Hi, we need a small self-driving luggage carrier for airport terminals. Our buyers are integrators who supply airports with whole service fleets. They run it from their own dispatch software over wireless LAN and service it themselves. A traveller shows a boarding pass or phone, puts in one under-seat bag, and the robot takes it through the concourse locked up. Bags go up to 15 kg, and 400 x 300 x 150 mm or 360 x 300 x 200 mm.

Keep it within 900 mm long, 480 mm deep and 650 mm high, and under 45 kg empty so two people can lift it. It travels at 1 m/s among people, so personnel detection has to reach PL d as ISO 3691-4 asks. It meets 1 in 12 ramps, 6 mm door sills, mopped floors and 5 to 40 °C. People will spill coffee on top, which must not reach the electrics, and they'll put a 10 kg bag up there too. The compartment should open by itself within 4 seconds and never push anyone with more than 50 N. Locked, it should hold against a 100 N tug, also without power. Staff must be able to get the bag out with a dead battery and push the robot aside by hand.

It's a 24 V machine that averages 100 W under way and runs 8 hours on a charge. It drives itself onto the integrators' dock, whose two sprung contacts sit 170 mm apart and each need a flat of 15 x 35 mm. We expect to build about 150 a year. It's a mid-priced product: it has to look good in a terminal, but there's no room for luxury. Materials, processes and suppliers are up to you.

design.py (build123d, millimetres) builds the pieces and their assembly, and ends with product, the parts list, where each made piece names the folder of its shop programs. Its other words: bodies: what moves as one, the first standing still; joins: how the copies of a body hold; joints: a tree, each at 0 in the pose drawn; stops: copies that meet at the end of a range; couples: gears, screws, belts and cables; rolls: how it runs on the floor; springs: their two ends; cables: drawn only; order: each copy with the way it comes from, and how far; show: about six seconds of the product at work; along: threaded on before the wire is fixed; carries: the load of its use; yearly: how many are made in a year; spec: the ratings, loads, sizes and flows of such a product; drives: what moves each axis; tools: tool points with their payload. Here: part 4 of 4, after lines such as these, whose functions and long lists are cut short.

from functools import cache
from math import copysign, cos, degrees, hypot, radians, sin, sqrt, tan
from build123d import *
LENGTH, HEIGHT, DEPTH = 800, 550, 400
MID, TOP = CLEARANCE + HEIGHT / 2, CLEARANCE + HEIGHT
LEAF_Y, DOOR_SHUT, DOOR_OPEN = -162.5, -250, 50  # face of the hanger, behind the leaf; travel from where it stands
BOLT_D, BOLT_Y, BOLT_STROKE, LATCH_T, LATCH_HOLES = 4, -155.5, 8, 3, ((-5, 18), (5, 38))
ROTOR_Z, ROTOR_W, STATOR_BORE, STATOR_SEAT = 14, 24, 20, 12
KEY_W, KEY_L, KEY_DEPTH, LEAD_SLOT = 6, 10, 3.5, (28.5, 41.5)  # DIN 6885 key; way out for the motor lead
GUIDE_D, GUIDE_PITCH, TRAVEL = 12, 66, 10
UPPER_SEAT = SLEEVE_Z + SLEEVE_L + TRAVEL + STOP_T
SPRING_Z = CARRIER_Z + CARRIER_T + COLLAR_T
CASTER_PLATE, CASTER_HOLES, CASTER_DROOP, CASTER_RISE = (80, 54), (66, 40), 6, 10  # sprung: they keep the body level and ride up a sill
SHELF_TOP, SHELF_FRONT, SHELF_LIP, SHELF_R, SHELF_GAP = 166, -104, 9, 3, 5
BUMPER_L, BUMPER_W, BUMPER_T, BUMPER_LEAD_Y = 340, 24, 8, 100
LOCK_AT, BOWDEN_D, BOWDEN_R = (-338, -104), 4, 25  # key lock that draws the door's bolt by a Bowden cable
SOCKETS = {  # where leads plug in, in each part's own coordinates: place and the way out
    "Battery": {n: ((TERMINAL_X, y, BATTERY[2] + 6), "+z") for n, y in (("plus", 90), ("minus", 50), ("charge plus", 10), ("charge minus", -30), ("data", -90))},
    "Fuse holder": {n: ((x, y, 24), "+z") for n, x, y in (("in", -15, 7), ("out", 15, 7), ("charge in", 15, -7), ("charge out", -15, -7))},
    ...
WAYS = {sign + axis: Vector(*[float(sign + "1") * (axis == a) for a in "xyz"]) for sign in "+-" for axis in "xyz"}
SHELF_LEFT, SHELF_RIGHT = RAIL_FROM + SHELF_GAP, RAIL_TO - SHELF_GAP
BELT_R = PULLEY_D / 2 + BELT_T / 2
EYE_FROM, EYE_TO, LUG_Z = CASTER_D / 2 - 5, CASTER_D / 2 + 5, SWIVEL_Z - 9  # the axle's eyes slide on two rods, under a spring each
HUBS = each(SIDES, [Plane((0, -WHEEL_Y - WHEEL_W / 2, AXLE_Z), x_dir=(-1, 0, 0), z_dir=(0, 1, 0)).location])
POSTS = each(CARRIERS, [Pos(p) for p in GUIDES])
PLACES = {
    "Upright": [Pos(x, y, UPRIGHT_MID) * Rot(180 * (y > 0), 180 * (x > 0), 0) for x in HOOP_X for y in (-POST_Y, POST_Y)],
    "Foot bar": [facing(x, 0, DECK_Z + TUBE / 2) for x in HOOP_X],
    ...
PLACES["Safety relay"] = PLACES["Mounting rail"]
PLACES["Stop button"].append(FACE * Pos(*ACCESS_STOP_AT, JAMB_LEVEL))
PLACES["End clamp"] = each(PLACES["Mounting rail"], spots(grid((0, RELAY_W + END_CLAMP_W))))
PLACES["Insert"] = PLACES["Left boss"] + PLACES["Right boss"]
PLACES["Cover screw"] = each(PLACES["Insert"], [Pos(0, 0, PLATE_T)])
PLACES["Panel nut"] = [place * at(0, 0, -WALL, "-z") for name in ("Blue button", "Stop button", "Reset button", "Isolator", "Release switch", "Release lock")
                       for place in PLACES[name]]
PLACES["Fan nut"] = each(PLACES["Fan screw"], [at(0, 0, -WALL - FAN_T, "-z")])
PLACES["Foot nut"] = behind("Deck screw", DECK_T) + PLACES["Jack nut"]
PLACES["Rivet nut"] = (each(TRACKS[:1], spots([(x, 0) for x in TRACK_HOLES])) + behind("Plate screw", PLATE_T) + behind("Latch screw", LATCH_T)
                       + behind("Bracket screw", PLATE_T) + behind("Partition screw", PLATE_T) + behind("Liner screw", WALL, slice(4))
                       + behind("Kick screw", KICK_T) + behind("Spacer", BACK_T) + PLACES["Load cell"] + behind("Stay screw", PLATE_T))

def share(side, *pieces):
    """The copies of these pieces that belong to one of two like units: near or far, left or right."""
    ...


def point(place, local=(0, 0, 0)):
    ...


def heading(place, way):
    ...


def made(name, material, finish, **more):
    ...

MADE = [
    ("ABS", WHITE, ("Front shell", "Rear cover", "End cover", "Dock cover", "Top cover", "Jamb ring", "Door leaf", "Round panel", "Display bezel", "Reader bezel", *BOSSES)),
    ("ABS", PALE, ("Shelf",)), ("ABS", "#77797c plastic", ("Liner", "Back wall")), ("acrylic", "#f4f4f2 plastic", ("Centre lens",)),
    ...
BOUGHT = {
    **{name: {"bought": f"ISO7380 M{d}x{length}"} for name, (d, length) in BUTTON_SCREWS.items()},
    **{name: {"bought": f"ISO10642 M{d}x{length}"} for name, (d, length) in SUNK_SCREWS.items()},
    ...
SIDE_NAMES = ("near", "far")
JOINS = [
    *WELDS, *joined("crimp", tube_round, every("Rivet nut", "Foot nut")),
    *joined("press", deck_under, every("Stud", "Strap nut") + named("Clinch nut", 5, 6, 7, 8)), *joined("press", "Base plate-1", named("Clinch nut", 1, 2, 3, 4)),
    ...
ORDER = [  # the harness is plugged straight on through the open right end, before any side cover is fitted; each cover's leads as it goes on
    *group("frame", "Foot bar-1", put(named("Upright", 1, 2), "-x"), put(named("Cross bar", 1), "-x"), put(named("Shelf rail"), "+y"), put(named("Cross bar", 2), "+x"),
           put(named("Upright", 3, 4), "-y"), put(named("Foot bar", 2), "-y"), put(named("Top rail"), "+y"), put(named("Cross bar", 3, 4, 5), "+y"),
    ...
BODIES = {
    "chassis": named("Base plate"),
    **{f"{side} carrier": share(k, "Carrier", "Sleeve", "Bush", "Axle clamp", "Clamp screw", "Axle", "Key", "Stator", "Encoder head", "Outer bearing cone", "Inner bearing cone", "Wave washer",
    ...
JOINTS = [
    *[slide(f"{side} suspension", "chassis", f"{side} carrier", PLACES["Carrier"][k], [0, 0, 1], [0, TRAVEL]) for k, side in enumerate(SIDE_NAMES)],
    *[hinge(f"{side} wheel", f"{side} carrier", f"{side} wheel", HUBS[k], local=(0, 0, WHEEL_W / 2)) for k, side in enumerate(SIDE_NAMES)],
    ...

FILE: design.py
def plug(name):
    """Place and way out of a socket, written "Copy-1 socket"."""
    piece, _, rest = name.partition("-")
    number, _, socket = rest.partition(" ")
    local, way = SOCKETS[piece][socket or "in"]
    place = PLACES[piece][int(number) - 1]
    return Vector(point(place, local)), Vector(heading(place, way))


def lead(d, colour, start, lanes, end):
    """A cable between two sockets. lanes: "x240 z110 y" runs along x to 240, along z to 110, then along y to the far socket's line."""
    (a, out), (b, back), radius = plug(start), plug(end), 3.3 * d
    path, last = [a, a + out * radius], b + back * radius
    for lane in lanes.split():
        corner, axis = list(path[-1]), "xyz".index(lane[0])
        corner[axis] = float(lane[1:] or list(last)[axis])
        path.append(Vector(corner))
    path[-1:] = [last, b]
    through = [(a, out)]
    for before, corner, after in zip(path, path[1:], path[2:]):
        u, v = (corner - before).normalized(), (after - corner).normalized()
        cut = radius * tan(radians(u.get_angle(v)) / 2)
        through += [(p, way) for p, way in ((corner - u * cut, u), (corner + v * cut, v)) if cut > 1 and (p - through[-1][0]).length > 1.5 and (p - b).length > 1.5]
    through = [["chassis", [round(v, 2) for v in p], [round(v, 3) for v in way]] for p, way in through + [(b, -back)]]
    for k, side in enumerate(SIDE_NAMES, 1):
        for fixed in through[:{f"Axle-{k}": 6, f"Brake-{k}": 2}.get(start, 0)]:  # from here to its clip a wheel's lead swings with the suspension
            fixed[0] = f"{side} carrier"
    return {"d": d, "finish": f"{colour} rubber", "through": through}

def motor_lead(k, lanes):
    """Phases, Hall sensors and encoder: out of the stator through the axle, where they are potted, then in a loop to their clip and on to the driver."""
    cable, radius = lead(5, "black", f"Axle-{k + 1}", lanes, f"Wheel driver-1 {SIDE_NAMES[k]} motor"), 16
    inside = [((radius, 0, LEAD_SLOT[1] + 4 - radius), "-x"), ((0, 0, LEAD_SLOT[1] + 4), "+z")]
    cable["through"][:0] = [[f"{SIDE_NAMES[k]} carrier", point(HUBS[k], p), heading(HUBS[k], way)] for p, way in inside]
    return cable


def release_cable():
    """The Bowden cable, in wide bends from the solenoid's yoke round the left uprights to the key lock."""
    (a, up), (b, inward), r = plug("Solenoid-1 release"), plug("Release lock-1"), BOWDEN_R
    x, y = WAYS["-x"], WAYS["+y"]
    aside = a + (up + 2 * x + y) * r
    through = [(a, up), (a + (up + x) * r, x), (aside, y), (Vector(aside.X, 2 * r, aside.Z), y), (b, -inward)]
    return {"d": BOWDEN_D, "finish": "black rubber", "through": [["chassis", [round(v, 2) for v in p], list(way)] for p, way in through]}


def encoder_lead(k):
    ends = [((20, 6, ROTOR_Z + 15), "+y"), ((6, 20, ROTOR_Z + 15), "-x")]
    return {"d": 2, "finish": "grey rubber", "through": [[f"{SIDE_NAMES[k]} carrier", point(HUBS[k], p), heading(HUBS[k], way)] for p, way in ends]}


# Rails. Battery, 21 to 29.4 V: 30 A fuse, isolator, and 4 mm2 wire as far as wheel driver and power board. Charging, 10 A: pads, 2.5 mm2 wire, 15 A fuse,
# and the pack's charge switch, which keeps the pads dead off the dock.
# Drive rail, battery voltage, 15 A peak: two contactors in series, then the wheel driver (15 A a motor, 7 A needed for 6 Nm).
# Power board: two converters, each behind its own fuse. Regulated 24 V, 2.5 A, at any state of charge: for the safety relay with its contactors, scanners and
# brakes (1.7 A, fused 2.5 A), for the key switch (fused 1.5 A) and for the control board (0.8 A, fused 1.5 A). No coil sees the pack's own voltage.
# 12 V, 2.4 A from a 3 A converter: for the fan (0.5 A) and the computer, whose ports feed cameras and speaker.
# Control board: 24 V for door motor and latch (0.5 A); 5 V for face board, display, reader and lights (1 A), and for sonars, load cells and end switches (0.5 A).
# Under way the computer takes 20 W, brakes 20, scanners 12, cameras 4, contactors 4, relay 4, face 3.5, fan 1.5, small sensors 1, wheel driver 2, converters 9.5,
# and rolling 53 kg at 1 m/s 18.5: 100 W, at which nine tenths of the pack's 888 Wh last 8 h. Without any power, the key lock on the back frees the door.
# Stop circuit; personnel detection is PL d, category 3 (ISO 3691-4).
# The safety relay's inputs are the two stop buttons in series, each scanner's two OSSD outputs, the safety edges (two in series at each end, closed by a resistor),
# both wheels' encoders and Hall sensors (looped through the wheel driver in the speed cable), the control board's watchdog and docking lines (driven high, 19 V at 4 mA),
# the key switch and the contactors' mirror contacts, which come back in the coils' cables and bar a reset after a weld.
# Its outputs hold the contactors, the wheel driver's torque enable and the brakes, and switch the scanners' field sets through their cables.
# It heeds only the scanner that leads, by the wheels' own speed and direction: a field 0.9 m deep up to 1 m/s, 0.4 m up to 0.5 m/s, 0.15 m up to 0.1 m/s, none at rest.
# So the robot can always back away. The docking line mutes the shortest field, for the dock and for parking nose to tail, and only below 0.1 m/s, where the edges stop it.
# At a stop the driver slows the wheels at 1.5 m/s2 while the relay watches the ramp (0.46 m from 1 m/s); then, or at once if the ramp or the supply fails,
# contactors and brakes drop. The longest stop, down 1 in 12 on a damp floor, is 0.7 m.
# The door bridge has an output of its own, which is on at rest whatever the fields see; either stop button and the watchdog cut it.
# The wheel driver charges its capacitors from the logic supply in its stop cable before the contactors close.
# It turns only at creeping speed, and the wheels run only while the door reports shut. The key switch opens the brakes and keeps the drives off, for pushing by hand.
# Door motor: H-bridge on the control board, limited to 0.32 A (39 N); its encoder reports a blockage. Latch: the board's low-side switch.
# End switches, sonars, load cells: its inputs. The end switches sense the magnet across 3 mm of air. The scanners' data and the cameras: USB ports of the computer.
# Red leads, and the black ones beside them, are single wires; each other lead is one sheathed cable with supply, return and signals, drawn as one core
# Plugs, ring lugs, the ties that hold the looms to the frame and the spare length that lets the covers come off are not drawn
CABLES = [
    # Supply and drive rail
    lead(4.2, "red", "Battery-1 plus", "z y36 x y", "Fuse holder-1 in"),
    lead(4.2, "red", "Fuse holder-1 out", "x y z", "Isolator-1 in"),
    lead(4.2, "red", "Isolator-1 out", "y x284 z336 x z", "Contactor-1 in"),
    lead(4.2, "red", "Contactor-1 out", "y124 z y", "Contactor-2 in"),
    lead(4.2, "red", "Contactor-2 out", "x260 z380 x y z", "Wheel driver-1 plus"),
    lead(4.2, "black", "Battery-1 minus", "z268 x312 z316 y z x", "Wheel driver-1 minus"),
    lead(4.2, "red", "Contactor-1 tap", "y140 z x y", "Power board-1 plus"),
    lead(4.2, "black", "Wheel driver-1 tap", "x240 z x y", "Power board-1 minus"),
    lead(3.4, "red", "Terminal screw-2", "y152 z x y", "Fuse holder-1 charge in"),
    lead(3.4, "red", "Fuse holder-1 charge out", "x260 z288 x y36 z y", "Battery-1 charge plus"),
    lead(3.4, "black", "Terminal screw-1", "x308 z x y", "Battery-1 charge minus"),
    lead(3, "grey", "Power board-1 computer", "x y z", "Computer-1 supply"),
    lead(3, "grey", "Power board-1 control", "z404 y z", "Control board-1 supply"),
    lead(3, "grey", "Power board-1 relay", "x208 y x z", "Safety relay-1 supply"),
    lead(2.5, "grey", "Power board-1 fan", "z408 x228 y z x", "Fan-1"),
    # Wheels
    motor_lead(0, "x10 z123 x208 y-112 z x268 y x"), encoder_lead(0),
    motor_lead(1, "x10 z123 x208 y56 z x268 y x"), encoder_lead(1),
    lead(3, "black", "Brake-1", "x z248 y z", "Power board-1 near brake"),
    lead(3, "black", "Brake-2", "x y z", "Power board-1 far brake"),
    lead(2.5, "grey", "Control board-1 CAN", "x y-68 z y", "Wheel driver-1 CAN"),
    # Stop circuit
    lead(3, "yellow", "Stop button-1", "y108 x z y", "Safety relay-1 stop"),
    lead(3, "yellow", "Stop button-2", "y164 x0 z x212 y128 x y", "Stop button-1 loop"),
    lead(2.5, "yellow", "Reset button-1", "y140 x292 y z x", "Safety relay-1 reset"),
    lead(2.5, "yellow", "Release switch-1", "y116 x z444 y z", "Power board-1 release"),
    lead(2.5, "yellow", "Bumper-2 loop", "y124 z x y", "Bumper-1 loop"),
    lead(2.5, "yellow", "Bumper-1", "x-324 z272 y152 x292 y z x", "Safety relay-1 left bumper"),
    lead(2.5, "yellow", "Bumper-4 loop", "z144 y-124 z y x", "Bumper-3 loop"),
    lead(2.5, "yellow", "Bumper-3", "x324 z284 y z x", "Safety relay-1 right bumper"),
    lead(3, "yellow", "Scanner-1 field", "z y152 x324 y x", "Safety relay-1 left scanner"),
    lead(3, "yellow", "Scanner-2 field", "z y x", "Safety relay-1 right scanner"),
    lead(2.5, "yellow", "Safety relay-1 coil 1", "z y104 x y", "Contactor-1 coil"),
    lead(2.5, "yellow", "Safety relay-1 coil 2", "z x", "Contactor-2 coil"),
    lead(2.5, "yellow", "Safety relay-1 driver", "z y x", "Wheel driver-1 stop"),
    lead(3, "yellow", "Safety relay-1 speed", "z488 y z x", "Wheel driver-1 speed"),
    lead(2.5, "yellow", "Safety relay-1 status", "z x240 y x", "Control board-1 status"),
    # Door
    lead(3.5, "black", "Door motor-1", "z y x", "Control board-1 door motor"),
    lead(2.5, "black", "Solenoid-1", "y152 z364 x220 y z x", "Control board-1 latch"),
    release_cable(),
    lead(2, "grey", "End switch-1", "z388 x216 y x z", "Control board-1 shut switch"),
    lead(2, "grey", "End switch-2", "x324 z416 y z x", "Control board-1 open switch"),
    # Sensors
    lead(3, "blue", "Scanner-1", "z436 y152 x212 y x z", "Computer-1 left scanner"),
    lead(3, "blue", "Scanner-2", "z272 x y z", "Computer-1 right scanner"),
    lead(3, "blue", "Depth camera-1", "x-24 y-32 x204 y-116 z x y", "Computer-1 left camera"),
    lead(3, "blue", "Depth camera-2", "x312 y z x", "Computer-1 right camera"),
    lead(2.5, "grey", "Sonar-1", "x-324 y152 x272 y x220 z x", "Control board-1 sonar 1"),
    lead(2.5, "grey", "Sonar-2", "x-332 z396 y152 x220 y z x", "Control board-1 sonar 2"),
    lead(2.5, "grey", "Sonar-3", "x276 y z384 x220 z x", "Control board-1 sonar 3"),
    lead(2.5, "grey", "Sonar-4", "x288 z284 y28 x z y", "Control board-1 sonar 4"),
    lead(2.5, "grey", "Load cell-1", "z128 x176 y-92 x y-112 z y", "Control board-1 cell 1"),
    lead(2.5, "grey", "Load cell-2", "y12 z128 x y40 z396 y z", "Control board-1 cell 2"),
    lead(2.5, "grey", "Load cell-3", "y28 z124 x180 y52 x z x220 y x", "Control board-1 cell 3"),
    lead(2.5, "grey", "Load cell-4", "x172 z128 y64 x204 z252 x224 y z352 x z", "Control board-1 cell 4"),
    lead(2.5, "grey", "Battery-1 data", "z264 y-108 z348 y x220 z x", "Control board-1 battery"),
    lead(2.5, "blue", "Control board-1 computer", "x252 y-12 z y x", "Computer-1 control"),
    lead(2, "black", "Antenna-1", "y x z", "Computer-1 antenna"),
    lead(2.5, "black", "Speaker-1", "y156 x204 y136 z468 x236 y z x", "Computer-1 speaker"),
    # Access face
    lead(3, "grey", "Face board-1 control", "x328 y x300 z x", "Control board-1 face"),
    lead(3, "grey", "Face board-1 reader", "x36 z x", "Reader-1"),
    lead(3.2, "grey", "Face board-1 button", "z256 x112 z x", "Blue button-1"),
    lead(3.2, "grey", "Face board-1 display", "z248 x z", "Display-1"),
    lead(3, "grey", "Face board-1 light 1", "x132 z x", "Light board-1"),
    lead(3, "grey", "Face board-1 light 2", "x z", "Light board-2"),
    lead(3, "grey", "Face board-1 light 3", "x", "Light board-3"),
]

product = {
    "name": "Airport luggage carrier robot",
    "yearly": 150,
    "pieces": {**{k: v for material, finish, names in MADE for name in names for k, v in made(name, material, finish).items()}, **BOUGHT},
    "bodies": BODIES,
    "joins": JOINS,
    "joints": JOINTS,
    "stops": [{"joint": "door", "at": DOOR_SHUT, "between": ["Roller-1", "Buffer-1"]}, {"joint": "door", "at": DOOR_OPEN, "between": ["Roller-2", "Buffer-2"]},
              *[{"joint": f"{side} suspension", "at": end, "between": [f"Sleeve-{2 * k + 1}", f"Bump stop-{4 * k + n}"]}
                for k, side in enumerate(SIDE_NAMES) for n, end in ((1, 0), (2, TRAVEL))],
              *[{"joint": f"caster spring {k}", "at": end, "between": [f"Caster axle-{k}", f"Caster fork-{k}"]} for k in range(1, 5) for end in (-CASTER_DROOP, CASTER_RISE)]],
    # The pulley drives the belt and the belt carries the door; the belt's teeth and its motion are not drawn
    "couples": [{"follows": "pulley", "drive": "door", "between": ["Pulley-1", "Belt holder-1"], "belt": "Belt-1", "ratio": degrees(1 / BELT_R)},
                {"follows": "idler", "drive": "pulley", "between": ["Idler-1", "Pulley-1"], "belt": "Belt-1"},
                *[{"follows": f"roller {k}", "drive": "door", "between": [f"Roller-{k}", "Track-1"], "friction": True} for k in (1, 2)]],
    "springs": [*[{"copy": f"Wheel spring-{k + 1}", "from": [f"{SIDE_NAMES[k // 2]} carrier", point(post, (0, 0, SPRING_Z))], "to": ["chassis", point(post, (0, 0, UPPER_SEAT))]}
                  for k, post in enumerate(POSTS)],
                *[{"copy": f"Caster spring-{k + 1}", "from": [f"caster axle {k // 2 + 1}", point(seat)], "to": [f"caster fork {k // 2 + 1}", point(seat, (0, 0, LUG_Z - EYE_TO))]}
                  for k, seat in enumerate(PLACES["Caster spring"])]],
    "rolls": {"along": [1, 0, 0], "wheels": [[f"{side} wheel", f"Tyre-{k}"] for k, side in enumerate(SIDE_NAMES, 1)] + [[f"caster {k}", f"Caster wheel-{k}"] for k in range(1, 5)]},
    "drives": [*[{"joint": f"{side} wheel", "by": share(k, "Stator", "Rotor"), "rated": 3, "peak": 6, "speed": 820, "brake": True} for k, side in enumerate(SIDE_NAMES)],
               {"joint": "door", "by": ["Door motor-1", "Motor shaft-1"], "rated": 40, "peak": 40, "speed": 100},
               {"joint": "latch", "by": ["Solenoid-1", "Bolt-1"], "rated": 0.5, "peak": 1, "speed": 50}],
    "tools": [{"on": "Shelf-1", "at": [(SHELF_LEFT + SHELF_RIGHT) / 2, 0, SHELF_TOP], "payload_kg": 15}],
    "carries": [{"on": ["Shelf-1"], "newtons": 150}],
    "cables": CABLES,
    "order": ORDER,
    "show": [{"light": True, "seconds": 0.3}, {"move": {"door": DOOR_SHUT}, "seconds": 1.5}, {"move": {"latch": BOLT_STROKE}, "seconds": 0.2},
             {"move": {"roll": 900}, "seconds": 2}, {"move": {"latch": 0}, "seconds": 0.2}, {"move": {"door": DOOR_OPEN}, "seconds": 1.8}],
    "spec": {"grams": 35000,
             "size": [LENGTH + 2 * BUMPER_T, None, TOP], "volts": 24, "watts": 100, "run_hours": 8}}
